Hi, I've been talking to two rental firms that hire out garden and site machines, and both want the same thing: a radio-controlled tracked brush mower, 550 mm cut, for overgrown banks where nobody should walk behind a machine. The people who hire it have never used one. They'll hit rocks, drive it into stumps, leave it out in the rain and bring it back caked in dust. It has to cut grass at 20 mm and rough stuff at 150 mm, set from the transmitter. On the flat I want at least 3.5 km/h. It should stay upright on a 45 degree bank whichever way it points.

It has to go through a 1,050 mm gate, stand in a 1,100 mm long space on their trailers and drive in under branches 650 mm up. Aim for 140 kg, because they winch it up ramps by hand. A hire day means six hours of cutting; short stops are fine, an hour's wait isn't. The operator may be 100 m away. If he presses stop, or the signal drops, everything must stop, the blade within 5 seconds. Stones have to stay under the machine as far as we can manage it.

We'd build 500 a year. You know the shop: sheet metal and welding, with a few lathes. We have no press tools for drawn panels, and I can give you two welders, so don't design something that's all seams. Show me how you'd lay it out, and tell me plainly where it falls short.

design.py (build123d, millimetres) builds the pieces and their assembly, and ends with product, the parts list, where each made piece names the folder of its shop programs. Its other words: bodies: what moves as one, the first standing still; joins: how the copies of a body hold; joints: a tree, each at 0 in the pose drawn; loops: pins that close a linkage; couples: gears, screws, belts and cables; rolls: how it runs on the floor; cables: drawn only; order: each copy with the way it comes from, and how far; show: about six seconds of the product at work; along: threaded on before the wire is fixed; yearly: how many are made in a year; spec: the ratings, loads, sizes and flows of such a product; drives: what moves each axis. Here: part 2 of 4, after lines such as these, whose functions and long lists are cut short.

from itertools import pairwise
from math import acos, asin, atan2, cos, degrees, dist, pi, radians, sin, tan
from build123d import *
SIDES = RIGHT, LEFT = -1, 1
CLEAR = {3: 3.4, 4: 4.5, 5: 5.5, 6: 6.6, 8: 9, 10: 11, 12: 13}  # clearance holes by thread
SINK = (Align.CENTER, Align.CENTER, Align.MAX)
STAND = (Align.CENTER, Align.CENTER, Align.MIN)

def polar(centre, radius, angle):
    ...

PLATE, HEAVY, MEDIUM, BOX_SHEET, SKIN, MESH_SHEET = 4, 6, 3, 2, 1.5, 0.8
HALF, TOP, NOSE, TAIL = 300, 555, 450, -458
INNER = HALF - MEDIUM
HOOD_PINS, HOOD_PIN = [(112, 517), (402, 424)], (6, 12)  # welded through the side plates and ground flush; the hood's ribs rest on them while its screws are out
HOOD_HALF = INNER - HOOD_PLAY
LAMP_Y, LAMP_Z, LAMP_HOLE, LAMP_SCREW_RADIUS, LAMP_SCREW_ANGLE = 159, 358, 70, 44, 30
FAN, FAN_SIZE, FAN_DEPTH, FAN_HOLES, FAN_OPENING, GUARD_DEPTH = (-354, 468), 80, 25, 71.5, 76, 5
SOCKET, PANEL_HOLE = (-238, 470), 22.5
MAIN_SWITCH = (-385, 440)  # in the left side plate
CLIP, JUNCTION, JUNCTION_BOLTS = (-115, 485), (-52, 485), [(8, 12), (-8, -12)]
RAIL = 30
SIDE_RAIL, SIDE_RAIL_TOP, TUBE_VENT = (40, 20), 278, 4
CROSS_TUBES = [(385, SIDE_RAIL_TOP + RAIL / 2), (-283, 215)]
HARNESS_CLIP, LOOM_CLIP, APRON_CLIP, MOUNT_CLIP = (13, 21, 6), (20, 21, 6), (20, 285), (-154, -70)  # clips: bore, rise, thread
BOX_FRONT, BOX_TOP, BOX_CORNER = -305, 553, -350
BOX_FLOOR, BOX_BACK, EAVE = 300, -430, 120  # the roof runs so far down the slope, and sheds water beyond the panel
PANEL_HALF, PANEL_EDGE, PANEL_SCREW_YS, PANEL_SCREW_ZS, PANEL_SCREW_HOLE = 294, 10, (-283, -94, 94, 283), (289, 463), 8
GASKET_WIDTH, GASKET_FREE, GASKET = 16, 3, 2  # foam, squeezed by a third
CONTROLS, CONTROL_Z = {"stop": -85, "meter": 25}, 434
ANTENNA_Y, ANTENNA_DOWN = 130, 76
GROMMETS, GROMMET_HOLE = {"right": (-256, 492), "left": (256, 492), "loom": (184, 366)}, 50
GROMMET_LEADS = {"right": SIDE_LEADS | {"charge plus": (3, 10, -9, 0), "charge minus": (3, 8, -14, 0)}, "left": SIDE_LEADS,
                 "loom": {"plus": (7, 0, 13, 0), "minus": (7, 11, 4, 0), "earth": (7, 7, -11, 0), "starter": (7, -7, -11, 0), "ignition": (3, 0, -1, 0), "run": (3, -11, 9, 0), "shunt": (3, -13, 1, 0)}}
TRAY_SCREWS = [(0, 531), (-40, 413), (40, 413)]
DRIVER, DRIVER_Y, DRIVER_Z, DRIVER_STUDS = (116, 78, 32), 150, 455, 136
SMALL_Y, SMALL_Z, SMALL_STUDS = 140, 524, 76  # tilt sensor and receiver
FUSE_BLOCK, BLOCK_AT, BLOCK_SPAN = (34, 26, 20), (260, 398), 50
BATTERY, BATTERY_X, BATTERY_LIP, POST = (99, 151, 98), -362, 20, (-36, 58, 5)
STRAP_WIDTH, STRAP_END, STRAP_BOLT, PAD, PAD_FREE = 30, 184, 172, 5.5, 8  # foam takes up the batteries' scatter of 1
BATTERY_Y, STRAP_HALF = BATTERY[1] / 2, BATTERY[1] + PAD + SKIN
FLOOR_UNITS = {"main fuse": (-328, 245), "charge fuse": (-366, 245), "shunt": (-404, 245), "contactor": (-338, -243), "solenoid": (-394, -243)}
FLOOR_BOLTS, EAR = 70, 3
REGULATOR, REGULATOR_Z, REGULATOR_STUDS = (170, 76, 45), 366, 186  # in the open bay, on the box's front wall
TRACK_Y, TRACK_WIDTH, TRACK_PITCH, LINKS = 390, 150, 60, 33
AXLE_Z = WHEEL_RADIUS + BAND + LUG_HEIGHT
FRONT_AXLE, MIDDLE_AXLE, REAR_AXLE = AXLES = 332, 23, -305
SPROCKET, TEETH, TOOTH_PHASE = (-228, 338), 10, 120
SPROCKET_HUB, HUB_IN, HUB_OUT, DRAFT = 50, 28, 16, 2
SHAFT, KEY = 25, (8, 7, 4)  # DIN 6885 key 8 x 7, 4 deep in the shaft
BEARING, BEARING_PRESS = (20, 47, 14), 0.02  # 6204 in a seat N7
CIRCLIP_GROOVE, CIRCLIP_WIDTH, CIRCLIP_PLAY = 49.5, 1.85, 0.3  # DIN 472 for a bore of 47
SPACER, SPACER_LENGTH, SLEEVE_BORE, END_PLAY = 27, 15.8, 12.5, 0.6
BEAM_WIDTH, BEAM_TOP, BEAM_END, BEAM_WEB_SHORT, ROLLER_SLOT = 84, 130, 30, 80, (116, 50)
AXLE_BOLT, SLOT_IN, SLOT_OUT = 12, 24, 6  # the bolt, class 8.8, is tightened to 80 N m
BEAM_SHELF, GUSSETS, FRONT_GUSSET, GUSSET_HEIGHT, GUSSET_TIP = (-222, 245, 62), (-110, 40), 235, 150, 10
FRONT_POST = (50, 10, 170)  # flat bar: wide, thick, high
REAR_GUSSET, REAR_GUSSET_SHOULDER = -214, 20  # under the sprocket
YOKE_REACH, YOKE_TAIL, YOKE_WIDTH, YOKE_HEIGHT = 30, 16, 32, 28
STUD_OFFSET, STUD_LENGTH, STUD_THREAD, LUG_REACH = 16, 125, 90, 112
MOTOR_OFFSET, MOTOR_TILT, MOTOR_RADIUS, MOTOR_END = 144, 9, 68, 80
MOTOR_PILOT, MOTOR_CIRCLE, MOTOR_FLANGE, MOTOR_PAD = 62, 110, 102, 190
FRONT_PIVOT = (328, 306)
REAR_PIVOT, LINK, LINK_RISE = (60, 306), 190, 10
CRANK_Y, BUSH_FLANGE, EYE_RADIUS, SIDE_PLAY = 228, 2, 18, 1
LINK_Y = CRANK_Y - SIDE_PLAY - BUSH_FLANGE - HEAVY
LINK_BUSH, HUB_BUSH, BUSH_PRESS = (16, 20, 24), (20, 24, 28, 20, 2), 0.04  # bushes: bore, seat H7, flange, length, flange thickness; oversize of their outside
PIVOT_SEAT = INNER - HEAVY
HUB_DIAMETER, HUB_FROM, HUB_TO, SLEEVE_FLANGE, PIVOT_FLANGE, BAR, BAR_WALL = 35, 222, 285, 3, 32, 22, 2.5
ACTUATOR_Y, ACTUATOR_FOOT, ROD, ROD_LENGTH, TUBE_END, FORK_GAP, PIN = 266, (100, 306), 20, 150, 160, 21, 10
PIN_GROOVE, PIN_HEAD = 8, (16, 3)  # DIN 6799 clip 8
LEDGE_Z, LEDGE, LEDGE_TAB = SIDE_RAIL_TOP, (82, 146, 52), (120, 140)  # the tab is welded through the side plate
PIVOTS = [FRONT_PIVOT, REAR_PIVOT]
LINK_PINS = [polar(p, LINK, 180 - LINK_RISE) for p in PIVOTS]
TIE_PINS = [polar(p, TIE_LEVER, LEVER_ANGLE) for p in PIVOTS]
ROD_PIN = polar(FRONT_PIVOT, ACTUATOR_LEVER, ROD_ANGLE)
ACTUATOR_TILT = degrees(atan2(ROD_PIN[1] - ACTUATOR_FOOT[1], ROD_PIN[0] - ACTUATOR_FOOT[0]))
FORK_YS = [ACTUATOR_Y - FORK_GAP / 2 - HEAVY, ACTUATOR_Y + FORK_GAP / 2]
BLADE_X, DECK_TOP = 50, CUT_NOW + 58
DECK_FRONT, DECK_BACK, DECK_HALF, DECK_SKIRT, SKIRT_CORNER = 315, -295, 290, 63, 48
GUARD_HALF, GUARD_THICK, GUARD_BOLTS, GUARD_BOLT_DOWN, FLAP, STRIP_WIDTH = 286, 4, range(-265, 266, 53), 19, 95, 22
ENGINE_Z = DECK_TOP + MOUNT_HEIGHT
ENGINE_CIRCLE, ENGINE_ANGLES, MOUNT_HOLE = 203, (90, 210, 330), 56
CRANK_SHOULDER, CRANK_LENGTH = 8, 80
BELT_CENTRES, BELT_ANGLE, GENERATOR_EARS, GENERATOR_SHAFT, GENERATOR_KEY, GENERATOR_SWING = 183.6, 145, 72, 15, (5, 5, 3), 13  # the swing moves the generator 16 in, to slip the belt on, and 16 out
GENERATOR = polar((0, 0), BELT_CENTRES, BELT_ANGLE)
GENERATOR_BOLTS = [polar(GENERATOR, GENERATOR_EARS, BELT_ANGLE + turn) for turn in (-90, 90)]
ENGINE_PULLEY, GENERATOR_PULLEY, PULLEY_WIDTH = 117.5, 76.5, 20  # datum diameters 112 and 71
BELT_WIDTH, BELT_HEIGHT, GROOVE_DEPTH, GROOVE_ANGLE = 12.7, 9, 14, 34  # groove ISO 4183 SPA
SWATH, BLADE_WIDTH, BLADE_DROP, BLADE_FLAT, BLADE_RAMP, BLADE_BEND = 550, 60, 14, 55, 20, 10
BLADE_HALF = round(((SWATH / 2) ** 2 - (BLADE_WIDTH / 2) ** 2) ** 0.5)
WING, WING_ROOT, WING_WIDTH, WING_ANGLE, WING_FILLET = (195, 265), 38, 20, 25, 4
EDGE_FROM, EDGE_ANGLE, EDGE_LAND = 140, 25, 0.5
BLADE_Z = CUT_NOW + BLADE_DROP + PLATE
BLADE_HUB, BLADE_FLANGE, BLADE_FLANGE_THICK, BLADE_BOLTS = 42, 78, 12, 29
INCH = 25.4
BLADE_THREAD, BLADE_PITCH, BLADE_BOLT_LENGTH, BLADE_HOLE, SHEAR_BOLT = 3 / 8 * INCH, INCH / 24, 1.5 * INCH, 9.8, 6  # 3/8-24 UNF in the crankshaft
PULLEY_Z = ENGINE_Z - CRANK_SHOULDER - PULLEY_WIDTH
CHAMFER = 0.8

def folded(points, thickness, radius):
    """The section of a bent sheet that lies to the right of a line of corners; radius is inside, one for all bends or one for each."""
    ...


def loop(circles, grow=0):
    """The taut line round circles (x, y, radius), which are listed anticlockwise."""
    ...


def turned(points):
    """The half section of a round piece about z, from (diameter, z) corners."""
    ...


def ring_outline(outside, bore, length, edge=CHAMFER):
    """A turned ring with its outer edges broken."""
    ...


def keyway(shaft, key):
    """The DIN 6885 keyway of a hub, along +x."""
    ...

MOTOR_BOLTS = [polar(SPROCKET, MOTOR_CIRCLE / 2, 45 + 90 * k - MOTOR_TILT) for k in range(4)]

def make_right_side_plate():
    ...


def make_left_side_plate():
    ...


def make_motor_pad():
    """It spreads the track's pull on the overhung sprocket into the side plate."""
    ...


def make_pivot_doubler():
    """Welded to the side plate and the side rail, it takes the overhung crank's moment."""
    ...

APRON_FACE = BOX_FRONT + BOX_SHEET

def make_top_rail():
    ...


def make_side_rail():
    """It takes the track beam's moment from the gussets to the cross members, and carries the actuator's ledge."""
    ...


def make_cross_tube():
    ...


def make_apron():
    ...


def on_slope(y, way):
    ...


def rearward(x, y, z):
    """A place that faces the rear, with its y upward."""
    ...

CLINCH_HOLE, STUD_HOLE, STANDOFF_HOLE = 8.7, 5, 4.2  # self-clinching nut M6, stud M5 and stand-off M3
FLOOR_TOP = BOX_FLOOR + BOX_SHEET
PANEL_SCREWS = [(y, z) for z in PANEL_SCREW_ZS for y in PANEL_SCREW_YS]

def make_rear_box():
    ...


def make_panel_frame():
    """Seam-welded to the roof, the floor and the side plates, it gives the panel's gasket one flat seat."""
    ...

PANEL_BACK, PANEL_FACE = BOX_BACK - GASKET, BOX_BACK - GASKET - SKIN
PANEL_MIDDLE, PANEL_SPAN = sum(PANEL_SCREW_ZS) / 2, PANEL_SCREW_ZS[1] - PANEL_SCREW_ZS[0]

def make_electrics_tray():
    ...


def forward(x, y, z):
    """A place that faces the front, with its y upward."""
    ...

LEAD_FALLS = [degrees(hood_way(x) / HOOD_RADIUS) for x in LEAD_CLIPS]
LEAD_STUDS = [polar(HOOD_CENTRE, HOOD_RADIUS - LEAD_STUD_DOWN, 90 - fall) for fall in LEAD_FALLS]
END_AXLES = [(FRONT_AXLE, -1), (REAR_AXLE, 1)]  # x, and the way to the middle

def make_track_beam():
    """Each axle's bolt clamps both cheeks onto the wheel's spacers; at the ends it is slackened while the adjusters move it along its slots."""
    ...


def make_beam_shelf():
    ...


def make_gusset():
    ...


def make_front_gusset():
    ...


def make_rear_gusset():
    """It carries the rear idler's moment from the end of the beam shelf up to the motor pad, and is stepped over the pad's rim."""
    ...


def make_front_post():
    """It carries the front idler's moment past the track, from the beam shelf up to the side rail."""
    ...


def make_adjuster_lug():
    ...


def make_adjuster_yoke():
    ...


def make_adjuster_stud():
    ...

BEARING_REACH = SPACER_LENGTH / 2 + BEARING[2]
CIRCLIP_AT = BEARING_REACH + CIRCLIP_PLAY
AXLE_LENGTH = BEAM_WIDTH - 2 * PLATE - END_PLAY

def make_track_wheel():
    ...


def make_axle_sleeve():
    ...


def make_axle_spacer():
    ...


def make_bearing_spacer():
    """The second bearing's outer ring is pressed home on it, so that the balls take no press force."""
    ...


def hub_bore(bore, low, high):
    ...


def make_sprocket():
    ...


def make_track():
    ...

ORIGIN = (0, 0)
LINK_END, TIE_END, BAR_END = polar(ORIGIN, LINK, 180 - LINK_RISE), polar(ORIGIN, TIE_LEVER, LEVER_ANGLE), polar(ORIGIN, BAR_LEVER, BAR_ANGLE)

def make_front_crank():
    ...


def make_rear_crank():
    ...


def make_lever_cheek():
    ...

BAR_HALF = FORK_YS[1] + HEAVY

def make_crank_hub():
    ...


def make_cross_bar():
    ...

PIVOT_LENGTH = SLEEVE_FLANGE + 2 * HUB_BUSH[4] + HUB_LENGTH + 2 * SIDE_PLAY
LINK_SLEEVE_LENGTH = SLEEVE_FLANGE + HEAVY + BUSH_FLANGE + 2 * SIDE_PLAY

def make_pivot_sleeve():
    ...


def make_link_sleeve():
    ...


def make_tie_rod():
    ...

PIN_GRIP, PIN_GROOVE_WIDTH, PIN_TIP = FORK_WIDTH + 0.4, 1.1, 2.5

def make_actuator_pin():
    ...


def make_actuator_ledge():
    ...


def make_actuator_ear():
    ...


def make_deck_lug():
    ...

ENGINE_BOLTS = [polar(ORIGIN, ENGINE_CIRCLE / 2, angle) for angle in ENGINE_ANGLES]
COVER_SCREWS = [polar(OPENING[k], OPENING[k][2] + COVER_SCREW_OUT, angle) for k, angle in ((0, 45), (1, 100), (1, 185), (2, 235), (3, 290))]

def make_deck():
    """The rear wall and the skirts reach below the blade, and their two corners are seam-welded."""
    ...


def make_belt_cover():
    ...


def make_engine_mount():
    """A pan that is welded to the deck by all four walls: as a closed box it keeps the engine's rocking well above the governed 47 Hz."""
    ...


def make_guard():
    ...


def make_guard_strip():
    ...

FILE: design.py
def make_blade():
    """The bar keeps its full width to the tips; each wing is a tab behind its trailing edge."""
    half, foot = BLADE_WIDTH / 2, BLADE_FLAT + BLADE_DROP / tan(radians(BLADE_RAMP))
    under, bevel = -BLADE_DROP - PLATE, (PLATE - EDGE_LAND) / tan(radians(EDGE_ANGLE))
    wing = folded([(0, -BLADE_DROP), (WING_ROOT, -BLADE_DROP), polar((WING_ROOT, -BLADE_DROP), WING_WIDTH, WING_ANGLE)], PLATE, BLADE_BEND)
    with BuildSketch(Plane.YZ.offset((EDGE_FROM + BLADE_HALF) / 2)) as edge:
        Polygon((-half, under + EDGE_LAND), (bevel - half, -BLADE_DROP), (-half, -BLADE_DROP), align=None)
    with BuildPart() as blade:
        extrude(Plane.XZ * folded([(-BLADE_HALF, -BLADE_DROP), (-foot, -BLADE_DROP), (-BLADE_FLAT, 0), (BLADE_FLAT, 0), (foot, -BLADE_DROP), (BLADE_HALF, -BLADE_DROP)], PLATE, BLADE_BEND), amount=half, both=True)
        for turn in (Rot(0, 0, 0), Rot(0, 0, 180)):
            extrude(turn * (Plane.YZ.offset(sum(WING) / 2) * wing), amount=(WING[1] - WING[0]) / 2, both=True)
            extrude(turn * edge.sketch, amount=(BLADE_HALF - EDGE_FROM) / 2, both=True, mode=Mode.SUBTRACT)
        fillet(blade.edges().filter_by(Axis.Z).filter_by(lambda corner: round(abs(corner.center().X), 2) in WING), WING_FILLET)
        Hole(BLADE_HOLE / 2, depth=HEAVY)
        with Locations((-BLADE_BOLTS, 0), (BLADE_BOLTS, 0)):
            Hole(CLEAR[SHEAR_BOLT] / 2, depth=HEAVY)
    return blade.part


BLADE_HUB_LENGTH = PULLEY_Z - BLADE_Z


def blade_hub_outline():
    return [(0, 0), (BLADE_FLANGE, 0), (BLADE_FLANGE, BLADE_FLANGE_THICK - CHAMFER), (BLADE_FLANGE - 2 * CHAMFER, BLADE_FLANGE_THICK), (BLADE_HUB, BLADE_FLANGE_THICK),
            (BLADE_HUB, BLADE_HUB_LENGTH - CHAMFER), (BLADE_HUB - 2 * CHAMFER, BLADE_HUB_LENGTH), (0, BLADE_HUB_LENGTH)]


def make_blade_hub():
    with BuildPart() as hub:
        revolve(turned(blade_hub_outline()))
        revolve(turned(hub_bore(SHAFT, 0, BLADE_HUB_LENGTH)), mode=Mode.SUBTRACT)
        extrude(keyway(SHAFT, KEY), amount=BLADE_HUB_LENGTH, mode=Mode.SUBTRACT)
        with Locations((-BLADE_BOLTS, 0), (BLADE_BOLTS, 0)):
            Cylinder(SHEAR_BOLT / 2, BLADE_FLANGE_THICK, align=STAND, mode=Mode.SUBTRACT)  # tapped for two bolts that shear when the blade strikes a rock
    return hub.part


def flank(depth):
    """Half the width of the belt's groove, so far under the pulley's rim."""
    return BELT_WIDTH / 2 - depth * tan(radians(GROOVE_ANGLE / 2))


def pulley(diameter, bore, key):
    middle, root = PULLEY_WIDTH / 2, diameter - 2 * GROOVE_DEPTH
    with BuildPart() as wheel:
        revolve(turned(ring_outline(diameter, 0, PULLEY_WIDTH, 0.5)))
        revolve(turned([(diameter, middle - flank(0)), (root, middle - flank(GROOVE_DEPTH)), (root, middle + flank(GROOVE_DEPTH)), (diameter, middle + flank(0))]), mode=Mode.SUBTRACT)
        revolve(turned(hub_bore(bore, 0, PULLEY_WIDTH)), mode=Mode.SUBTRACT)
        extrude(keyway(bore, key), amount=PULLEY_WIDTH, mode=Mode.SUBTRACT)
    return wheel.part


def make_engine_pulley():
    return pulley(ENGINE_PULLEY, SHAFT, KEY)


def make_generator_pulley():
    return pulley(GENERATOR_PULLEY, GENERATOR_SHAFT, GENERATOR_KEY)


# Bought units

GEAR_FROM, GEAR_TO, NOSE_LENGTH, CAP_LENGTH = 34, 90, 48, 44  # from the side plate
SHAFT_SHOULDER, SHAFT_THREAD = TRACK_Y - HUB_IN - INNER, 28
SHAFT_END = SHAFT_SHOULDER + HUB_IN + HUB_OUT - 1
SPROCKET_KEY, CRANK_KEY, SMALL_KEY = 32, 56, 14
MOTOR_THREADS = [polar(ORIGIN, MOTOR_CIRCLE / 2, 45 + 90 * k) for k in range(4)]


def make_gearmotor():
    end = INNER - MOTOR_END
    gears = [(0, 0, 56), (0, MOTOR_OFFSET, 56)]
    with BuildPart() as case:
        extrude(Plane.XY.offset(-GEAR_TO) * Face(loop(gears)), amount=GEAR_TO - GEAR_FROM)
        fillet(case.edges().filter_by(Plane.XY), 8)
        extrude(Plane.XY.offset(-(GEAR_FROM + GEAR_TO) / 2) * Face(loop(gears, 4)), amount=7, both=True)
        revolve(turned([(0, -GEAR_FROM), (100, -GEAR_FROM), (96, -16), (96, 0), (MOTOR_PILOT, 0), (MOTOR_PILOT, 8), (54, 12), (52, NOSE_LENGTH), (0, NOSE_LENGTH)]))
        with BuildSketch():
            RectangleRounded(MOTOR_FLANGE, MOTOR_FLANGE, 12)
        extrude(amount=-16)
        with Locations((0, MOTOR_OFFSET, 0)):
            add(ribbed_motor(end))
        with Locations((0, MOTOR_OFFSET + MOTOR_RADIUS - 3, -GEAR_TO - 24)):
            add(terminal_box())
        with Locations((0, 0, -20)):
            Cylinder(15.1, NOSE_LENGTH + 20, align=STAND, mode=Mode.SUBTRACT)
        with Locations(*MOTOR_THREADS):
            Cylinder(5, 16, align=SINK, mode=Mode.SUBTRACT)
    return case.part


def ribbed_motor(end):
    """The motor with its brake cap, from the gearbox inward."""
    cap, full = CAP_LENGTH - end, 2 * MOTOR_RADIUS
    with BuildPart() as motor:
        with BuildSketch(Plane.XZ) as section:
            Polygon((0, -end), (full / 2 - 2, -end), (full / 2 - 1, cap - 4), (full / 2 - 4, cap - 4), (full / 2 - 4, cap), (full / 2 - 1, cap), (full / 2 - 1, cap + 8), (full / 2 - 6, cap + 8),
                    (full / 2 - 6, -GEAR_TO - 10), (full / 2 - 1, -GEAR_TO - 10), (full / 2 - 1, -GEAR_TO), (40, -GEAR_TO), (40, 4 - GEAR_TO), (0, 4 - GEAR_TO), align=None)
            fillet(section.vertices().group_by(Axis.Y)[0].sort_by(Axis.X)[-1], 10)
        revolve()
        with BuildSketch(Plane.XY.offset(cap + 8)):
            with PolarLocations(MOTOR_RADIUS - 5, 16, 11):
                Rectangle(6, 4)
        extrude(amount=-GEAR_TO - 10 - cap - 8)
        with BuildSketch(Plane.XY.offset(12 - end)):
            with PolarLocations(MOTOR_RADIUS - 4, 4, 45):
                Circle(6)
        extrude(amount=end - GEAR_TO - 14)
        with BuildSketch(Plane.XY.offset(-end)):
            RegularPolygon(7.5, 6)  # this screw releases the brake by hand
        extrude(amount=-4)
    return motor.part


def terminal_box():
    with BuildPart() as box:
        Box(54, 18, 44)
        fillet(box.edges().filter_by(Axis.Y), 6)
        chamfer(box.edges().group_by(Axis.Y)[-1], 2)
    return box.part


def key_seat(shaft, key, length, z):
    """The sketch of a shaft's keyseat, on its floor, toward +x."""
    with BuildSketch(Plane((shaft / 2 - key[2], 0, z), x_dir=(0, 0, 1), z_dir=(1, 0, 0))) as seat:
        SlotOverall(length, key[0])
    return seat.sketch


def make_output_shaft():
    tip = SHAFT_END + SHAFT_THREAD
    with BuildPart() as shaft:
        revolve(turned([(0, -20), (30, -20), (30, SHAFT_SHOULDER), (SHAFT, SHAFT_SHOULDER), (SHAFT, SHAFT_END), (16, SHAFT_END), (16, tip - 1), (14, tip), (0, tip)]))
        extrude(key_seat(SHAFT, KEY, SPROCKET_KEY, (SHAFT_SHOULDER + SHAFT_END) / 2), amount=KEY[1], mode=Mode.SUBTRACT)
    return shaft.part


def make_key(shaft, key, length):
    with BuildPart() as bar:
        extrude(key_seat(shaft, key, length, 0), amount=key[1])
    return bar.part


ACTUATOR_MOTOR, ACTUATOR_GEARS = (42, 38, 76), (16, 42)  # motor: above the tube, across, long; gear case: from, to
MOTOR_CAP, TIE_SCREWS = 12, 26  # the motor's end cap, and the span of its two screws


def wiper_spigot():
    """The beaded spigot that holds the wiper cap in the actuator's tube."""
    return Plane.YZ.offset(TUBE_END - 10) * turned([(ROD + 0.2, 0), (ROD + 0.2, -6), (ROD + 6, -6), (ROD + 6, -4), (ROD + 4, -4), (ROD + 4, 0)])


def make_actuator():
    above, across, long = ACTUATOR_MOTOR
    with BuildPart() as case:
        with BuildSketch(Plane.YZ.offset(ACTUATOR_GEARS[0])):
            with Locations((above / 2, 0)):
                RectangleRounded(above + across + 2, 40, 14)
        extrude(amount=ACTUATOR_GEARS[1] - ACTUATOR_GEARS[0])
        with BuildSketch(Plane.YZ.offset(ACTUATOR_GEARS[1])):
            RectangleRounded(36, 32, 9)
        extrude(amount=TUBE_END - 10 - ACTUATOR_GEARS[1])
        with BuildSketch(Plane.YZ.offset(ACTUATOR_GEARS[1])):
            with Locations((above, 0)), GridLocations(TIE_SCREWS, 0, 2, 1):
                Circle(3)
        extrude(amount=long + MOTOR_CAP + 2)
        with BuildSketch(Plane.YZ.offset(ACTUATOR_GEARS[1] + long)):
            with Locations((above, 0)):
                Circle(across / 2)
        extrude(amount=MOTOR_CAP)
        with BuildSketch(Plane.YZ.offset(ACTUATOR_GEARS[1] + long + MOTOR_CAP)):
            with Locations((above, 0)):
                Circle(8)
        extrude(amount=6)
        with BuildSketch():
            Circle(10)
            Rectangle(ACTUATOR_GEARS[0], 20, align=(Align.MIN, Align.CENTER))
            Circle(PIN / 2, mode=Mode.SUBTRACT)
        extrude(amount=ROD / 2, both=True)
        with BuildSketch(Plane.YZ.offset(ACTUATOR_GEARS[1] - 2)):
            Circle(ROD / 2 + 0.1)
        extrude(amount=TUBE_END, mode=Mode.SUBTRACT)
        revolve(wiper_spigot(), Axis.X, mode=Mode.SUBTRACT)
    return case.part


def make_actuator_motor():
    above, across, long = ACTUATOR_MOTOR
    with BuildPart() as can:
        with BuildSketch(Plane.YZ.offset(ACTUATOR_GEARS[1])):
            with Locations((above, 0)):
                Circle(across / 2)
                with GridLocations(TIE_SCREWS, 0, 2, 1):
                    Circle(3, mode=Mode.SUBTRACT)
        extrude(amount=long)
    return can.part


def make_actuator_wiper():
    with BuildPart() as cap:
        with BuildSketch(Plane.YZ.offset(TUBE_END - 10)):
            RectangleRounded(37, 33, 9)
            Circle(ROD / 2 + 0.1, mode=Mode.SUBTRACT)
        extrude(amount=10)
        revolve(wiper_spigot(), Axis.X)
    return cap.part


def make_actuator_rod():
    with BuildPart() as rod:
        with BuildSketch(Plane.YZ.offset(-ROD_LENGTH)):
            Circle(ROD / 2)
        extrude(amount=ROD_LENGTH + 11)
        chamfer(rod.edges().group_by(Axis.X)[-1], 1.5)
        Cylinder(PIN / 2, 2 * ROD, mode=Mode.SUBTRACT)
    return rod.part


CRANKCASE_TOP, CRANK_JOURNAL, CRANK_TAP = 125, 32, 36


def make_engine():
    with BuildPart() as engine:
        revolve(turned([(0, -6), (50, -6), (50, 0), (176, 0), (190, 30), (190, 40), (180, 44), (170, CRANKCASE_TOP), (0, CRANKCASE_TOP)]))
        with BuildSketch():
            with PolarLocations(ENGINE_CIRCLE / 2 - 12, 3, ENGINE_ANGLES[0]):
                SlotOverall(52, 28)
        extrude(amount=28)
        with Locations((135, 0, 75)):
            Box(130, 78, 78)  # cylinder
            with GridLocations(10, 0, 8, 1):
                Box(3, 108, 96)  # its fins
        with Locations((200, 0, 75)):
            Box(32, 100, 92)  # head
        with BuildSketch(Plane.YZ.offset(216)):
            with Locations((0, 75)):
                RectangleRounded(78, 72, 16)
        extrude(amount=18, taper=12)  # rocker cover
        with Locations((-45, -104, 40)):
            Cylinder(30, CRANKCASE_TOP - 40, align=STAND)  # starter motor
        with Locations((0, 0, -6)):
            Cylinder(CRANK_JOURNAL / 2 + 0.1, 106, align=STAND, mode=Mode.SUBTRACT)
        with Locations(*ENGINE_BOLTS):
            Cylinder(5, 28, align=STAND, mode=Mode.SUBTRACT)
    return engine.part


def soft_box(size, radius):
    with BuildPart() as box:
        Box(*size, align=STAND)
        fillet(box.edges().filter_by(Axis.Z), radius)
        fillet(box.edges().group_by(Axis.Z)[-1], radius / 2)
    return box.part


def make_engine_shroud():
    with BuildPart() as shroud:
        with BuildSketch(Plane.XY.offset(CRANKCASE_TOP)):
            add(Face(loop([(0, 0, 120), (145, 0, 60)])))
        extrude(amount=62)
        fillet(shroud.edges().group_by(Axis.Z)[-1], 22)
        with Locations((-112, 0, CRANKCASE_TOP)):
            add(soft_box((112, 276, 72), 36))  # fuel tank
        with Locations((160, 112, CRANKCASE_TOP)):
            add(soft_box((112, 96, 50), 24))  # air filter
        with BuildSketch(Plane.XZ) as screen:
            Polygon((0, 180), (96, 180), (88, 222), (78, 222), (76, 218), (30, 218), (28, 224), (0, 224), align=None)
            fillet(screen.vertices().filter_by(lambda corner: corner.X == 88), 6)
        revolve()
        with BuildSketch(Plane.XY.offset(218)):
            with PolarLocations(54, 18):
                SlotOverall(36, 6)
        extrude(amount=-8, mode=Mode.SUBTRACT)
        with BuildSketch(Plane.XY.offset(190)):
            with Locations((-128, 98)):
                RegularPolygon(29, 12)
        extrude(amount=30, taper=4)  # filler cap
    return shroud.part


def make_muffler():
    """Under its slotted heat guard; the outlet, with a spark screen, blows up through the hood's vents."""
    mouth = polar((240, 45), 34, 60)
    with BuildPart() as muffler:
        with Locations((160, -118, 22)):
            add(soft_box((120, 76, 96), 22))
        with BuildSketch(Plane.XZ.offset(156)):
            with Locations((160, 66)), GridLocations(12, 0, 6, 1):
                SlotOverall(60, 5, rotation=90)
        extrude(amount=-2, mode=Mode.SUBTRACT)
        with BuildSketch(Plane.XZ.offset(50)):
            with Locations((200, 75)):
                Circle(13)
        extrude(amount=40)
        with BuildLine(Plane.XZ.offset(132)) as outlet:
            FilletPolyline((210, 45), (240, 45), mouth, radius=24)
        with BuildSketch(Plane(outlet.line @ 0, z_dir=outlet.line % 0)):
            Circle(12)
            Circle(10.5, mode=Mode.SUBTRACT)
        sweep()
        with BuildSketch(Plane(outlet.line @ 1, z_dir=outlet.line % 1).offset(-2)):
            Circle(13)
            with GridLocations(4, 4, 4, 4):
                Rectangle(3, 3, mode=Mode.SUBTRACT)
        extrude(amount=3)
    return muffler.part


CRANK_KEY_Z = -(CRANK_SHOULDER + CRANK_LENGTH) / 2


def make_crankshaft():
    with BuildPart() as shaft:
        revolve(turned([(0, 100), (CRANK_JOURNAL, 100), (CRANK_JOURNAL, -CRANK_SHOULDER), (SHAFT, -CRANK_SHOULDER), (SHAFT, 1 - CRANK_LENGTH), (SHAFT - 2, -CRANK_LENGTH),
                        (BLADE_THREAD, -CRANK_LENGTH), (BLADE_THREAD, CRANK_TAP - CRANK_LENGTH), (0, CRANK_TAP - CRANK_LENGTH)]))
        extrude(key_seat(SHAFT, KEY, CRANK_KEY, CRANK_KEY_Z), amount=KEY[1], mode=Mode.SUBTRACT)
    return shaft.part


GENERATOR_EAR, GENERATOR_TOP, ROTOR_CORE = 10, 105, (60, 28, 68)  # core: across, from, to
ROTOR_END, ROTOR_TIP, ROTOR_KEY_Z = 1 - CRANK_SHOULDER - PULLEY_WIDTH, -39, -CRANK_SHOULDER - PULLEY_WIDTH / 2


def make_generator():
    with BuildPart() as case:
        revolve(turned([(0, -6), (40, -6), (40, 0), (114, 0), (114, 24), (106, 24), (106, 78), (114, 78), (114, 96), (96, GENERATOR_TOP), (0, GENERATOR_TOP)]))
        with BuildSketch(Plane.XY.offset(24)):
            with PolarLocations(54, 20):
                Rectangle(4, 6)
        extrude(amount=54)
        with BuildSketch():
            SlotCenterToCenter(2 * GENERATOR_EARS, 22, rotation=90)
            with Locations((0, -GENERATOR_EARS), (0, GENERATOR_EARS)):
                Circle(CLEAR[8] / 2, mode=Mode.SUBTRACT)
        extrude(amount=GENERATOR_EAR)
        with Locations((0, 0, -6)):
            Cylinder(11.1, 86, align=STAND, mode=Mode.SUBTRACT)
        with Locations((0, 0, ROTOR_CORE[1] - 0.1)):
            Cylinder(ROTOR_CORE[0] / 2 + 0.5, ROTOR_CORE[2] - ROTOR_CORE[1] + 0.2, align=STAND, mode=Mode.SUBTRACT)
    return case.part


def make_generator_rotor():
    with BuildPart() as shaft:
        revolve(turned([(0, 80), (22, 80), (22, -CRANK_SHOULDER), (GENERATOR_SHAFT, -CRANK_SHOULDER), (GENERATOR_SHAFT, ROTOR_END), (10, ROTOR_END), (10, ROTOR_TIP), (0, ROTOR_TIP)]))
        with Locations((0, 0, ROTOR_CORE[1])):
            Cylinder(ROTOR_CORE[0] / 2, ROTOR_CORE[2] - ROTOR_CORE[1], align=STAND)
        extrude(key_seat(GENERATOR_SHAFT, GENERATOR_KEY, SMALL_KEY, ROTOR_KEY_Z), amount=GENERATOR_KEY[1], mode=Mode.SUBTRACT)
    return shaft.part


def make_belt():
    path = loop([(0, 0, ENGINE_PULLEY / 2), (*GENERATOR, GENERATOR_PULLEY / 2)])
    way = path.tangent_at(0)
    with BuildPart() as belt:
        with BuildSketch(Plane(path.position_at(0), x_dir=(-way.Y, way.X, 0), z_dir=way)):
            Polygon((0, -flank(0)), (BELT_HEIGHT, -flank(BELT_HEIGHT)), (BELT_HEIGHT, flank(BELT_HEIGHT)), (0, flank(0)), align=None)
        sweep(path=path)
    return belt.part


LAMP_DEPTH, LAMP_EAR, LENS_RIM = 32, 8, (73, 2)  # the rim lies between the lamp and the hood


def make_lamp():
    with BuildPart() as lamp:
        revolve(turned([(0, -LAMP_DEPTH), (44, -LAMP_DEPTH), (76, -14), (76, 0), (0, 0)]))
        with BuildSketch():
            SlotCenterToCenter(2 * LAMP_SCREW_RADIUS, 12)
            with Locations((-LAMP_SCREW_RADIUS, 0), (LAMP_SCREW_RADIUS, 0)):
                Circle(CLEAR[4] / 2, mode=Mode.SUBTRACT)
        extrude(amount=-LAMP_EAR)
        Cylinder(LENS_RIM[0] / 2, LENS_RIM[1], align=SINK, mode=Mode.SUBTRACT)
        with Locations((0, 0, -LENS_RIM[1])):
            with PolarLocations(21, 6):
                Cone(3, 10, 8, align=SINK, mode=Mode.SUBTRACT)
            Cone(3, 10, 8, align=SINK, mode=Mode.SUBTRACT)
    return lamp.part


def make_lamp_lens():
    with BuildPart() as lens:
        with BuildSketch(Plane.XZ):
            with BuildLine():
                Polyline((0, 6), (0, -LENS_RIM[1]), (LENS_RIM[0] / 2, -LENS_RIM[1]), (LENS_RIM[0] / 2, 0), (LAMP_HOLE / 2 - 0.5, 0), (LAMP_HOLE / 2 - 0.5, 3.5))
                TangentArc((0, 6), (LAMP_HOLE / 2 - 0.5, 3.5), tangent=(1, 0))
            make_face()
        revolve()
    return lens.part


def make_battery():
    with BuildPart() as battery:
        Box(*BATTERY, align=STAND)
        fillet(battery.edges().filter_by(Axis.Z), 4)
        chamfer(battery.edges().group_by(Axis.Z)[0], 2.5)
        with Locations(*((POST[0], side * POST[1], BATTERY[2]) for side in SIDES)):
            Cylinder(6, 2, align=STAND)
        with BuildSketch(Plane.XY.offset(BATTERY[2])):
            with Locations(*((POST[0], side * POST[1]) for side in SIDES)):
                RegularPolygon(4, 6, major_radius=False)  # the terminals' screws
        extrude(amount=POST[2])
    return battery.part


def make_battery_pad():
    half, top = STRAP_HALF - SKIN, BATTERY[2] + PAD
    with BuildPart() as pad:
        extrude(Plane.YZ * folded([(-half, top / 2), (-half, top), (half, top), (half, top / 2)], PAD_FREE, 0.5), amount=STRAP_WIDTH / 2, both=True)
    return pad.part


def make_tray_pad():
    with BuildPart() as pad:
        Box(PAD_FREE, 2 * BATTERY[1] - 20, 12, align=(Align.MIN, Align.CENTER, Align.MAX))
    return pad.part


def make_panel_gasket():
    with BuildPart() as gasket:
        with BuildSketch():
            with Locations((0, PANEL_MIDDLE)):
                for way, mode in ((1, Mode.ADD), (-1, Mode.SUBTRACT)):
                    Rectangle(2 * PANEL_SCREW_YS[-1] + way * GASKET_WIDTH, PANEL_SPAN + way * GASKET_WIDTH, mode=mode)
            with Locations(*PANEL_SCREWS):
                Circle(CLEAR[6] / 2, mode=Mode.SUBTRACT)
        extrude(amount=-GASKET_FREE)
    return gasket.part


STUD_POST, DRIVER_POST, FUSE_POST, CONTACTOR_POST, SOLENOID_POST, SWITCH_POST = 12, (46, -24), 16, 13, 12, 13
FUSE, CONTACTOR, SOLENOID, SMALL_CASE = (52, 28, 14), (46, 44, 62), (42, 40, 46), (56, 30, 15)
SHUNT_POSTS = (-19, 0, 19)  # the battery's, and two on the earth bar


def eared_case(size, span, hole, fins=0, posts=()):
    """A case on a foot with two ears along x; fins and terminal posts stand on its top."""
    with BuildPart() as case:
        with BuildSketch():
            RectangleRounded(span + 14, min(size[1], 30), 5)
            with Locations((-span / 2, 0), (span / 2, 0)):
                Circle(hole / 2, mode=Mode.SUBTRACT)
        extrude(amount=EAR)
        with BuildSketch():
            RectangleRounded(*size[:2], 5)
        extrude(amount=size[2])
        if fins:
            with Locations((0, 0, size[2])), GridLocations(0, (size[1] - 12) / (fins - 1), 1, fins):
                Box(size[0] - (48 if posts else 8), 2.5, 10, align=STAND)
        for place in posts:
            with Locations((*place, size[2])):
                Cylinder(3, STUD_POST, align=STAND)
    return case.part


def make_motor_driver():
    return eared_case(DRIVER, DRIVER_STUDS, CLEAR[5], fins=8, posts=[(side * DRIVER_POST[0], DRIVER_POST[1]) for side in SIDES])


def make_fuse_holder():
    return eared_case(FUSE, FLOOR_BOLTS, CLEAR[6], posts=[(side * FUSE_POST, 0) for side in SIDES])


def make_shunt():
    return eared_case(FUSE, FLOOR_BOLTS, CLEAR[6], posts=[(x, 0) for x in SHUNT_POSTS])


def make_fuse_block():
    return eared_case(FUSE_BLOCK, BLOCK_SPAN, CLEAR[6])


def make_small_case():
    """The receiver, and the tilt sensor."""
    return eared_case(SMALL_CASE, SMALL_STUDS, CLEAR[5])


def make_regulator():
    """A potted base, deep fins, and a sealed fan behind a grille."""
    long, wide, high = REGULATOR
    with BuildPart() as regulator:
        add(eared_case((long, wide, 14), REGULATOR_STUDS, CLEAR[5]))
        with GridLocations(0, (wide - 12) / 10, 1, 11):
            Box(long - 10, 2, high, align=STAND)
        with Locations((0, 0, high)):
            add(soft_box((wide - 6, wide - 6, 14), 6))
        with Locations((0, 0, high + 14)), GridLocations(27, 7, 2, 7):
            Box(24, 3.5, 3, align=SINK, mode=Mode.SUBTRACT)
    return regulator.part

def make_contactor():
    return eared_case(CONTACTOR, FLOOR_BOLTS, CLEAR[6], posts=[(side * CONTACTOR_POST, 0) for side in SIDES])


def make_solenoid():
    return eared_case(SOLENOID, FLOOR_BOLTS, CLEAR[6], posts=[(side * SOLENOID_POST, 0) for side in SIDES])


def make_junction_box():
    with BuildPart() as box:
        add(soft_box((56, 46, 20), 6))
        with GridLocations(*(2 * size for size in JUNCTION_BOLTS[0]), 2, 2):
            Cylinder(3, 12, align=STAND, mode=Mode.SUBTRACT)
    return box.part


CLIP_FOOT = 2


def make_p_clip(bore, rise, size):
    radius = bore / 2 + CLIP_FOOT
    with BuildPart() as clip:
        with BuildSketch(Plane.YZ):
            with Locations((rise, radius)):
                Circle(radius)
            with Locations((-8, 0)):
                Rectangle(rise + 8, CLIP_FOOT, align=Align.MIN)
            with Locations((rise, radius)):
                Circle(bore / 2, mode=Mode.SUBTRACT)
        extrude(amount=7, both=True)
        Hole(CLEAR[size] / 2, depth=PLATE)
    return clip.part


def fan_frame():
    with BuildSketch() as frame:
        RectangleRounded(FAN_SIZE, FAN_SIZE, 4)
        with GridLocations(FAN_HOLES, FAN_HOLES, 2, 2):
            Circle(CLEAR[4] / 2, mode=Mode.SUBTRACT)
    return frame.sketch


def make_fan():
    with BuildPart() as fan:
        extrude(fan_frame(), amount=FAN_DEPTH)
        Cylinder(FAN_OPENING / 2, FAN_DEPTH, align=STAND, mode=Mode.SUBTRACT)
        Cylinder(16, FAN_DEPTH, align=STAND)
        with Locations((0, 0, FAN_DEPTH)):
            Box(FAN_SIZE - 2, 4, 2, align=SINK)
        with PolarLocations(25, 7), Locations((0, 0, 11)):
            Box(23, 18, 1.5, rotation=(40, 0, 0))
    return fan.part


def make_fan_guard(depth):
    with BuildPart() as guard:
        extrude(fan_frame(), amount=depth)
        with GridLocations(30, 7, 2, 9):
            Box(27, 3.5, 2 * depth + 2, mode=Mode.SUBTRACT)
    return guard.part


def panel_device(head, depth):
    """A fitting with an M22 x 1.5 barrel; head is its outline outside the panel."""
    with BuildPart() as device:
        revolve(turned([(0, -depth), (20, -depth), (20, -14), (22, -14), (22, 0), *head]))
    return device.part


def make_stop_button():
    return panel_device([(30, 0), (30, 8), (20, 10), (20, 16), (40, 17), (40, 23), (28, 28), (0, 29)], 40)


def make_voltmeter():
    return panel_device([(29, 0), (29, 9), (26, 11), (0, 11)], 36)


def make_antenna():
    return panel_device([(44, 0), (44, 6), (34, 13), (0, 14)], 18)


def make_charge_socket():
    return panel_device([(40, 0), (40, 3), (32, 3), (32, 9), (28, 11), (0, 11)], 16)


def make_main_switch():
    with BuildPart() as switch:
        add(panel_device([(50, 0), (50, 30), (0, 30)], 16))
        with Locations((0, 0, -16)):
            Box(6, 18, 14, align=SINK)
        with Locations(*((side * SWITCH_POST, 0, 30) for side in SIDES)):
            Cylinder(4, 14, align=STAND)
    return switch.part


def make_bar_plug():
    shank, rib = BAR - 2 * BAR_WALL - 2, BAR - 2 * BAR_WALL + 0.4  # the ribs press into the tube's bore
    ribs = [corner for z in (-12, -8, -4) for corner in ((shank, z), (rib, z + 1.5), (rib, z + 2.5), (shank, z + 2.5))]
    with BuildPart() as plug:
        revolve(turned([(0, -12), *ribs, (shank, 0), (BAR, 0), (BAR, 1.5), (BAR - 3, 3), (0, 3)]))
    return plug.part


def make_grommet(name):
    """A split grommet whose membrane closes round each lead."""
    bore, rim, side = GROMMET_HOLE - 6, GROMMET_HOLE + 7, RIGHT if name == "right" else LEFT
    with BuildPart() as grommet:
        revolve(turned([(0, 0), (bore, 0), (bore, -2.5), (rim, -2.5), (rim, 0), (GROMMET_HOLE, 0), (GROMMET_HOLE, BOX_SHEET), (rim, BOX_SHEET), (rim, BOX_SHEET + 2.5),
                        (bore, BOX_SHEET + 2.5), (bore, BOX_SHEET), (0, BOX_SHEET)]))
        for lead, outward_by, up, rise in GROMMET_LEADS[name].values():
            with Locations((-side * outward_by, up, BOX_SHEET / 2)):
                Cylinder(lead / 2, 2 * lead, rotation=(rise, 0, 0), mode=Mode.SUBTRACT)
    return grommet.part


# Standard parts

FLATS = {4: 7, 5: 8, 6: 10, 8: 13, 10: 16, 12: 18, 16: 24, 22: 27, BLADE_THREAD: 9 / 16 * INCH}
HEAD = {6: 4, 10: 6.4, 12: 7.5, BLADE_THREAD: 6}
NUT = {4: (3.2, 5), 5: (4.7, 6.2), 6: (5.2, 7), 8: (6.8, 9.2), 10: (8.4, 11.4), 12: (10.8, 14.4), 16: (14.8, 19.6)}  # plain, with nylon ring
WASHER = {6: (6.4, 12, 1.6), 8: (8.4, 16, 1.6), 10: (10.5, 20, 2), 12: (13, 24, 2.5)}
WIDE_WASHER, THICK_WASHER = (10.5, 40, 5), (17, 40, 6)  # the blade's washer bridges the bore of its hub


def hexagon(size, height):
    flats = FLATS[size]
    with BuildPart() as prism:
        with BuildSketch():
            RegularPolygon(flats / 2, 6, major_radius=False)
        extrude(amount=height)
        revolve(turned([(0, 0), (1.2 * flats, 0), (1.2 * flats, height - 0.08 * flats), (0.96 * flats, height), (0, height)]), mode=Mode.INTERSECT)
    return prism.part


def make_bolt(size, length):
    with BuildPart() as bolt:
        add(hexagon(size, HEAD[size]))
        Cylinder(size / 2, length, align=SINK)
    return bolt.part


def make_carriage_bolt():
    with BuildPart() as bolt:
        revolve(turned([(0, -25), (8, -25), (8, 0), (20, 0), (20, 0.8), (16, 3), (8, 4.5), (0, 4.8)]))
        Box(8.4, 8.4, 2.7, align=SINK)
    return bolt.part


def make_pan_screw(size, length):
    head, height = {3: (5.6, 2.4), 4: (8, 3.1)}[size]
    with BuildPart() as screw:
        revolve(turned([(0, -length), (size, -length), (size, 0), (head, 0), (head, 0.45 * height), (0.6 * head, height), (0, height)]))
        with Locations((0, 0, height)), PolarLocations(0, 2, angular_range=180):
            Box(0.5 * head, 0.8, 1.2, align=SINK, mode=Mode.SUBTRACT)
    return screw.part


def make_nut(size, height=None):
    with BuildPart() as nut:
        add(hexagon(size, height or NUT[size][0]))
        Hole(size / 2)
    return nut.part


def make_locknut(size):
    with BuildPart() as nut:
        add(hexagon(size, NUT[size][0]))
        Cylinder(0.42 * FLATS[size], NUT[size][1], align=STAND)
        Hole(size / 2)
    return nut.part


def make_ring(bore, outside, length):
    with BuildPart() as ring:
        Cylinder(outside / 2, length, align=STAND)
        if bore:
            Hole(bore / 2)
    return ring.part


def make_flanged_bush(bore, seat, flange, length, thickness):
    with BuildPart() as bush:
        revolve(turned([(bore, thickness - length), (seat + BUSH_PRESS, thickness - length), (seat + BUSH_PRESS, 0), (flange, 0), (flange, thickness), (bore, thickness)]))
    return bush.part


def make_clinch_nut():
    with BuildPart() as nut:
        revolve(turned([(6, -0.9), (CLINCH_HOLE, -0.9), (CLINCH_HOLE, 0), (11, 0), (11, 4), (6, 4)]))
    return nut.part


def open_ring(bore, outside, thickness, gap):
    with BuildPart() as ring:
        add(make_ring(bore, outside, thickness))
        Box(outside, gap, 2 * thickness, align=(Align.MIN, Align.CENTER, Align.CENTER), mode=Mode.SUBTRACT)
    return ring.part


def make_circlip():
    return open_ring(42, CIRCLIP_GROOVE, 1.75, 10)


def make_e_clip():
    return open_ring(PIN_GROOVE, 16, 1, 6.5)


# Places

def outward(side, x, y, z, turn=0):
    """A place y from the middle on that side, facing away from the middle; its x is turned up from forward."""
    return Plane((x, side * y, z), x_dir=(cos(radians(turn)), 0, sin(radians(turn))), z_dir=(0, side, 0)).location


def inward(side, x, y, z, turn=0):
    return outward(-side, x, -y, z, turn)


def upright(side, x, y, z, thickness=0, turn=0):
    """The place of a plate that is drawn as seen from the right, and lies from y to y + thickness on that side."""
    return outward(RIGHT, x, -side * (y + thickness / 2) - thickness / 2, z, turn)


def crosswise(side, x, y, z):
    """The place of a gusset, its x pointing away from the middle."""
    return Plane((x - side * PLATE / 2, side * y, z), x_dir=(0, side, 0), z_dir=(side, 0, 0)).location


def hanging(x, y, z):
    return Location((x, y, z), (180, 0, 0))


BEAM_OUT, BEAM_IN = TRACK_Y + BEAM_WIDTH / 2, TRACK_Y - BEAM_WIDTH / 2
SHELF_TOP = BEAM_TOP + PLATE
WHEELS = [(side, x) for side in SIDES for x in AXLES]
WHEEL_PLACES = [outward(side, x, TRACK_Y, AXLE_Z) for side, x in WHEELS]
BEARING_PLACES = [place * Pos(0, 0, z) for place in WHEEL_PLACES for z in (-BEARING_REACH, SPACER_LENGTH / 2)]
ADJUSTERS = [(side, x, way, face) for side in SIDES for x, way in END_AXLES for face in (1, -1)]  # face: 1 outside the beam, -1 inside
YOKE_PLACES = [Plane((x, side * (TRACK_Y + face * BEAM_WIDTH / 2), AXLE_Z), x_dir=(way, 0, 0), z_dir=(0, side * face, 0)).location for side, x, way, face in ADJUSTERS]
STUD_PLACES = [place * Plane((0, 0, STUD_OFFSET), x_dir=(0, 1, 0), z_dir=(1, 0, 0)).location for place in YOKE_PLACES]
AXLE_SEATS = [WASHER[12][2] if x == MIDDLE_AXLE else PLATE for _, x in WHEELS]
MOTOR_PLACES = [outward(side, SPROCKET[0], INNER, SPROCKET[1], (180 if side == LEFT else 0) - MOTOR_TILT) for side in SIDES]
SHAFT_PLACES = [outward(side, SPROCKET[0], INNER, SPROCKET[1], TOOTH_PHASE) for side in SIDES]
SPROCKET_PLACES = [place * Pos(0, 0, TRACK_Y - INNER) for place in SHAFT_PLACES]
CRANKS = [(side, x, z) for x, z in PIVOTS for side in SIDES]
HINGES = [(side, x, z) for x, z in (*LINK_PINS, *TIE_PINS) for side in SIDES]
PIN_PLACES = [outward(side, ACTUATOR_FOOT[0], FORK_YS[0], ACTUATOR_FOOT[1], -90) for side in SIDES] + [inward(side, ROD_PIN[0], BAR_HALF, ROD_PIN[1], -90) for side in SIDES]
ACTUATOR_PLACES = [upright(side, ACTUATOR_FOOT[0], ACTUATOR_Y, ACTUATOR_FOOT[1], turn=ACTUATOR_TILT) for side in SIDES]
DECK_PLACE, ENGINE_PLACE = Pos(BLADE_X, 0, DECK_TOP), Pos(BLADE_X, 0, ENGINE_Z)
GENERATOR_PLACE = ENGINE_PLACE * Pos(*GENERATOR) * Rot(0, 0, BELT_ANGLE)
GUARD_PLACE = forward(BLADE_X + DECK_FRONT, 0, DECK_TOP - GUARD_BOLT_DOWN)
COVER_UNDER = -MEDIUM - SKIN
BLADE_UNDER = BLADE_Z - PLATE
BATTERY_Z, TRAY_BACK = FLOOR_TOP + SKIN, BOX_FRONT - BOX_SHEET
TRAY_FACE = TRAY_BACK - SKIN
LAMP_PLACES = [forward(NOSE - SKIN, side * LAMP_Y, LAMP_Z) * Rot(0, 0, LAMP_SCREW_ANGLE) for side in SIDES]
DEVICE_PLACES = {name: (rearward(PANEL_FACE, y, CONTROL_Z), SKIN) for name, y in CONTROLS.items()} | {  # with the sheet that each sits in
    "antenna": (on_slope(ANTENNA_Y, ANTENNA_DOWN), BOX_SHEET), "main": (inward(LEFT, MAIN_SWITCH[0], INNER, MAIN_SWITCH[1]), MEDIUM), "socket": (outward(RIGHT, SOCKET[0], HALF, SOCKET[1]), MEDIUM)}
FLOOR_PLACES = {name: Location((x, y, FLOOR_TOP), (0, 0, 90)) for name, (x, y) in FLOOR_UNITS.items()}
FLIP = Rot(180, 0, 0)
RIB_FACE = HOOD_HALF - MEDIUM
LEAD_CLIP_PLACES = [inward(side, x, RIB_FACE, z, (0 if side == LEFT else 180) - fall) for side in SIDES for (x, z), fall in zip(LEAD_STUDS, LEAD_FALLS)]
APRON_CLIP_PLACE, MOUNT_CLIP_PLACE = forward(APRON_FACE, *APRON_CLIP), ENGINE_PLACE * Location(MOUNT_CLIP, 90)

if __name__ == "__main__":
    def each(piece, places):
        return [place * piece for place in places]

    assembly = Compound(children=[
        upright(RIGHT, 0, INNER, 0, MEDIUM) * make_right_side_plate(),  # Right side plate-1
        upright(LEFT, 0, INNER, 0, MEDIUM) * make_left_side_plate(),  # Left side plate-1
        Location() * make_rear_box(),  # Rear box-1
        forward(BOX_BACK, 0, 0) * make_panel_frame(),  # Panel frame-1
        forward(BOX_FRONT, 0, 0) * make_apron(),  # Apron-1
        *each(make_top_rail(), [forward(BOX_FRONT, side * (INNER - RAIL / 2), TOP - RAIL / 2 - 2) for side in SIDES]),  # Top rail
        *each(make_side_rail(), [forward(APRON_FACE, side * (INNER - SIDE_RAIL[0] / 2), SIDE_RAIL_TOP - SIDE_RAIL[1] / 2) for side in SIDES]),  # Side rail
        *each(make_motor_pad(), [place * Pos(0, 0, MEDIUM) for place in MOTOR_PLACES]),  # Motor pad
        *each(make_cross_tube(), [inward(RIGHT, x, INNER, z) for x, z in CROSS_TUBES]),  # Cross tube
        *each(make_track_beam(), [Pos(0, side * TRACK_Y, AXLE_Z) for side in SIDES]),  # Track beam
        *each(make_beam_shelf(), [Pos(sum(BEAM_SHELF[:2]) / 2, side * (HALF + BEAM_SHELF[2] / 2), BEAM_TOP) for side in SIDES]),  # Beam shelf
        *each(make_gusset(), [crosswise(side, x, HALF, SHELF_TOP) for side in SIDES for x in GUSSETS]),  # Gusset
        *each(make_front_gusset(), [crosswise(side, FRONT_GUSSET, HALF, SHELF_TOP) for side in SIDES]),  # Front gusset
        *each(make_rear_gusset(), [crosswise(side, REAR_GUSSET, HALF, SHELF_TOP) for side in SIDES]),  # Rear gusset
        *each(make_front_post(), [Pos(FRONT_GUSSET - (PLATE + FRONT_POST[0]) / 2, side * (HALF + FRONT_POST[1] / 2), SHELF_TOP) for side in SIDES]),  # Front post
        *each(make_pivot_doubler(), [upright(side, x, PIVOT_SEAT, z, HEAVY) for side, x, z in CRANKS]),  # Pivot doubler
        *each(make_ring(0, *HOOD_PIN), [inward(side, x, HALF, z) for side in SIDES for x, z in HOOD_PINS]),  # Hood pin
        *each(make_adjuster_lug(), [place * Pos(0, -STUD_OFFSET, LUG_REACH) for place in STUD_PLACES]),  # Adjuster lug
        *each(make_actuator_ledge(), [Pos(0, -INNER, LEDGE_Z), Pos(0, INNER, LEDGE_Z + PLATE) * FLIP]),  # Actuator ledge
        *each(make_actuator_ear(), [upright(side, ACTUATOR_FOOT[0], y, ACTUATOR_FOOT[1], HEAVY) for side in SIDES for y in FORK_YS]),  # Actuator ear

        *each(make_track_wheel(), WHEEL_PLACES),  # Track wheel
        *each(make_ring(29, BEARING[1], BEARING[2]), BEARING_PLACES),  # Bearing outer ring
        *each(make_ring(BEARING[0], 28.6, BEARING[2]), BEARING_PLACES),  # Bearing inner ring
        *each(make_bearing_spacer(), [place * Pos(0, 0, -SPACER_LENGTH / 2) for place in WHEEL_PLACES]),  # Bearing spacer
        *each(make_circlip(), [place * Pos(0, 0, CIRCLIP_AT) for place in WHEEL_PLACES]),  # Wheel circlip
        *each(make_axle_sleeve(), [place * Pos(0, 0, -AXLE_LENGTH / 2) for place in WHEEL_PLACES]),  # Axle sleeve
        *each(make_axle_spacer(), [place * Pos(0, 0, k * (SPACER_LENGTH + BEARING[2]) - SPACER_LENGTH / 2) for place in WHEEL_PLACES for k in (-1, 0, 1)]),  # Axle spacer
        *each(make_bolt(AXLE_BOLT, 110), [outward(side, x, BEAM_OUT + seat, AXLE_Z) for (side, x), seat in zip(WHEELS, AXLE_SEATS)]),  # Axle bolt
        *each(make_locknut(AXLE_BOLT), [inward(side, x, BEAM_IN - seat, AXLE_Z) for (side, x), seat in zip(WHEELS, AXLE_SEATS)]),  # Axle nut
        *each(make_ring(*WASHER[12]), [facing(side, MIDDLE_AXLE, y, AXLE_Z) for side in SIDES for facing, y in ((outward, BEAM_OUT), (inward, BEAM_IN))]),  # Axle washer
        *each(make_adjuster_yoke(), YOKE_PLACES),  # Adjuster yoke
        *each(make_adjuster_stud(), [place * Pos(0, 0, YOKE_REACH) for place in STUD_PLACES]),  # Adjuster stud
        *each(make_nut(10), [place * Pos(0, 0, LUG_REACH) * FLIP for place in STUD_PLACES]),  # Adjuster nut
        *each(make_nut(10), [place * Pos(0, 0, LUG_REACH + HEAVY) for place in STUD_PLACES]),  # Adjuster jam nut
        *each(make_track(), [upright(side, 0, TRACK_Y, 0) for side in SIDES]),  # Track

        *each(make_gearmotor(), MOTOR_PLACES),  # Gearmotor
        *each(make_output_shaft(), SHAFT_PLACES),  # Gearmotor shaft
        *each(make_bolt(10, 25), [outward(side, x, HALF + PLATE + WASHER[10][2], z) for side in SIDES for x, z in MOTOR_BOLTS]),  # Gearmotor bolt, thread lock
        *each(make_ring(*WASHER[10]), [outward(side, x, HALF + PLATE, z) for side in SIDES for x, z in MOTOR_BOLTS]),  # Gearmotor washer
        *each(make_key(SHAFT, KEY, SPROCKET_KEY), [place * Pos(0, 0, (SHAFT_SHOULDER + SHAFT_END) / 2) for place in SHAFT_PLACES]),  # Sprocket key
        *each(make_sprocket(), SPROCKET_PLACES),  # Sprocket
        *each(make_ring(*THICK_WASHER), [place * Pos(0, 0, HUB_OUT) for place in SPROCKET_PLACES]),  # Sprocket washer
        *each(make_locknut(16), [place * Pos(0, 0, HUB_OUT + THICK_WASHER[2]) for place in SPROCKET_PLACES]),  # Sprocket nut

        *each(make_front_crank(), [upright(side, FRONT_PIVOT[0], CRANK_Y, FRONT_PIVOT[1], HEAVY) for side in SIDES]),  # Front crank
        *each(make_rear_crank(), [upright(side, REAR_PIVOT[0], CRANK_Y, REAR_PIVOT[1], HEAVY) for side in SIDES]),  # Rear crank
        *each(make_lever_cheek(), [upright(side, FRONT_PIVOT[0], y, FRONT_PIVOT[1], HEAVY) for side in SIDES for y in FORK_YS]),  # Lever cheek
        inward(RIGHT, FRONT_PIVOT[0] + BAR_END[0], BAR_HALF, FRONT_PIVOT[1] + BAR_END[1]) * make_cross_bar(),  # Cross bar-1
        *each(make_bar_plug(), [outward(side, FRONT_PIVOT[0] + BAR_END[0], BAR_HALF, FRONT_PIVOT[1] + BAR_END[1]) for side in SIDES]),  # Bar plug
        *each(make_crank_hub(), [outward(side, x, HUB_FROM, z) for side, x, z in CRANKS]),  # Crank hub
        *each(make_flanged_bush(*HUB_BUSH), [facing(side, x, y, z) for side, x, z in CRANKS for facing, y in ((outward, HUB_TO), (inward, HUB_FROM))]),  # Hub bush
        *each(make_pivot_sleeve(), [inward(side, x, PIVOT_SEAT, z) for side, x, z in CRANKS]),  # Pivot sleeve
        *each(make_bolt(12, 100), [outward(side, x, HALF, z) for side, x, z in CRANKS]),  # Pivot bolt
        *each(make_ring(*WASHER[12]), [inward(side, x, PIVOT_SEAT - PIVOT_LENGTH, z) for side, x, z in CRANKS]),  # Pivot washer
        *each(make_locknut(12), [inward(side, x, PIVOT_SEAT - PIVOT_LENGTH - WASHER[12][2], z) for side, x, z in CRANKS]),  # Pivot nut
        *each(make_tie_rod(), [upright(side, TIE_PINS[1][0], LINK_Y, TIE_PINS[1][1], HEAVY) for side in SIDES]),  # Tie rod
        *each(make_flanged_bush(*LINK_BUSH, HEAVY + BUSH_FLANGE, BUSH_FLANGE), [outward(side, x, LINK_Y + HEAVY, z) for side, x, z in HINGES]),  # Link bush
        *each(make_link_sleeve(), [outward(side, x, CRANK_Y - LINK_SLEEVE_LENGTH, z) for side, x, z in HINGES]),  # Link sleeve
        *each(make_bolt(10, 35), [outward(side, x, CRANK_Y + HEAVY, z) for side, x, z in HINGES]),  # Link bolt
        *each(make_locknut(10), [inward(side, x, CRANK_Y - LINK_SLEEVE_LENGTH, z) for side, x, z in HINGES]),  # Link nut
        *each(make_actuator(), ACTUATOR_PLACES),  # Actuator
        *each(make_actuator_motor(), ACTUATOR_PLACES),  # Actuator motor
        *each(make_actuator_wiper(), ACTUATOR_PLACES),  # Actuator wiper
        *each(make_actuator_rod(), [place * Pos(dist(ACTUATOR_FOOT, ROD_PIN), 0) for place in ACTUATOR_PLACES]),  # Actuator rod
        *each(make_actuator_pin(), PIN_PLACES),  # Actuator pin
        *each(make_e_clip(), [place * Pos(0, 0, PIN_GRIP + 0.05) for place in PIN_PLACES]),  # Pin clip

        DECK_PLACE * make_deck(),  # Deck-1
        *each(make_deck_lug(), [upright(side, x, LINK_Y, z, HEAVY) for side, x, z in HINGES[:4]]),  # Deck lug
        *each(make_guard(), [GUARD_PLACE, GUARD_PLACE * Pos(0, 0, 2 * GUARD_THICK) * Rot(0, 180, 0)]),  # Guard
        GUARD_PLACE * Pos(0, 0, 2 * GUARD_THICK) * make_guard_strip(),  # Guard strip-1
        *each(make_bolt(6, 25), [GUARD_PLACE * Pos(y, 0, 2 * GUARD_THICK + MEDIUM) for y in GUARD_BOLTS]),  # Guard bolt
        *each(make_locknut(6), [GUARD_PLACE * Pos(y, 0, -MEDIUM) * FLIP for y in GUARD_BOLTS]),  # Guard nut
        DECK_PLACE * make_engine_mount(),  # Engine mount-1
        *each(make_clinch_nut(), [*(DECK_PLACE * Pos(x, y) for x, y in COVER_SCREWS), MOUNT_CLIP_PLACE * hanging(0, 0, -PLATE)]),  # Deck clinch nut
        DECK_PLACE * Pos(0, 0, COVER_UNDER) * make_belt_cover(),  # Belt cover-1
        *each(make_bolt(6, 10), [DECK_PLACE * hanging(x, y, COVER_UNDER) for x, y in COVER_SCREWS]),  # Cover screw, thread lock
        ENGINE_PLACE * make_engine(),  # Engine-1
        ENGINE_PLACE * make_engine_shroud(),  # Engine shroud-1
        ENGINE_PLACE * make_muffler(),  # Muffler-1
        ENGINE_PLACE * make_crankshaft(),  # Crankshaft-1
        *each(make_bolt(10, 25), [ENGINE_PLACE * hanging(x, y, -PLATE - WASHER[10][2]) for x, y in ENGINE_BOLTS]),  # Engine bolt, thread lock
        *each(make_ring(*WASHER[10]), [ENGINE_PLACE * hanging(x, y, -PLATE) for x, y in ENGINE_BOLTS]),  # Engine washer
        ENGINE_PLACE * Pos(0, 0, CRANK_KEY_Z) * make_key(SHAFT, KEY, CRANK_KEY),  # Crankshaft key-1
        Pos(BLADE_X, 0, PULLEY_Z) * make_engine_pulley(),  # Engine pulley-1
        Pos(BLADE_X, 0, BLADE_Z) * make_blade_hub(),  # Blade hub-1
        Pos(BLADE_X, 0, BLADE_Z) * make_blade(),  # Blade-1
        hanging(BLADE_X, 0, BLADE_UNDER) * make_ring(*WIDE_WASHER),  # Blade washer-1
        hanging(BLADE_X, 0, BLADE_UNDER - WIDE_WASHER[2]) * make_bolt(BLADE_THREAD, BLADE_BOLT_LENGTH),  # Blade bolt, thread lock-1
        *each(make_bolt(SHEAR_BOLT, 16), [hanging(BLADE_X + way * BLADE_BOLTS, 0, BLADE_UNDER) for way in SIDES]),  # Shear bolt, thread lock
        GENERATOR_PLACE * make_generator(),  # Generator-1
        GENERATOR_PLACE * make_generator_rotor(),  # Generator rotor-1
        *each(make_carriage_bolt(), [GENERATOR_PLACE * hanging(0, way * GENERATOR_EARS, -PLATE) for way in SIDES]),  # Generator bolt
        *each(make_locknut(8), [ENGINE_PLACE * Pos(x, y, GENERATOR_EAR) for x, y in GENERATOR_BOLTS]),  # Generator nut
        GENERATOR_PLACE * Pos(0, 0, ROTOR_KEY_Z) * make_key(GENERATOR_SHAFT, GENERATOR_KEY, SMALL_KEY),  # Generator key-1
        GENERATOR_PLACE * Pos(0, 0, PULLEY_Z - ENGINE_Z) * make_generator_pulley(),  # Generator pulley-1
        GENERATOR_PLACE * hanging(0, 0, PULLEY_Z - ENGINE_Z) * make_ring(*WASHER[10]),  # Pulley washer-1
        GENERATOR_PLACE * hanging(0, 0, PULLEY_Z - ENGINE_Z - WASHER[10][2]) * make_nut(10),  # Pulley nut, thread lock-1
        Pos(BLADE_X, 0, PULLEY_Z + PULLEY_WIDTH / 2) * make_belt(),  # V-belt-1

        *each(make_clinch_nut(), [forward(BOX_BACK + BOX_SHEET, y, z) for y, z in PANEL_SCREWS] + [rearward(TRAY_FACE, y, z) for y, z in TRAY_SCREWS]),  # Clinch nut
        rearward(BOX_FRONT, *GROMMETS["right"]) * make_grommet("right"),  # Right grommet-1
        rearward(BOX_FRONT, *GROMMETS["left"]) * make_grommet("left"),  # Left grommet-1
        rearward(BOX_FRONT, *GROMMETS["loom"]) * make_grommet("loom"),  # Loom grommet-1
        rearward(TRAY_BACK, 0, 0) * make_electrics_tray(),  # Electrics tray-1
        *each(make_bolt(6, 10), [forward(BOX_FRONT, y, z) for y, z in TRAY_SCREWS]),  # Tray screw, thread lock
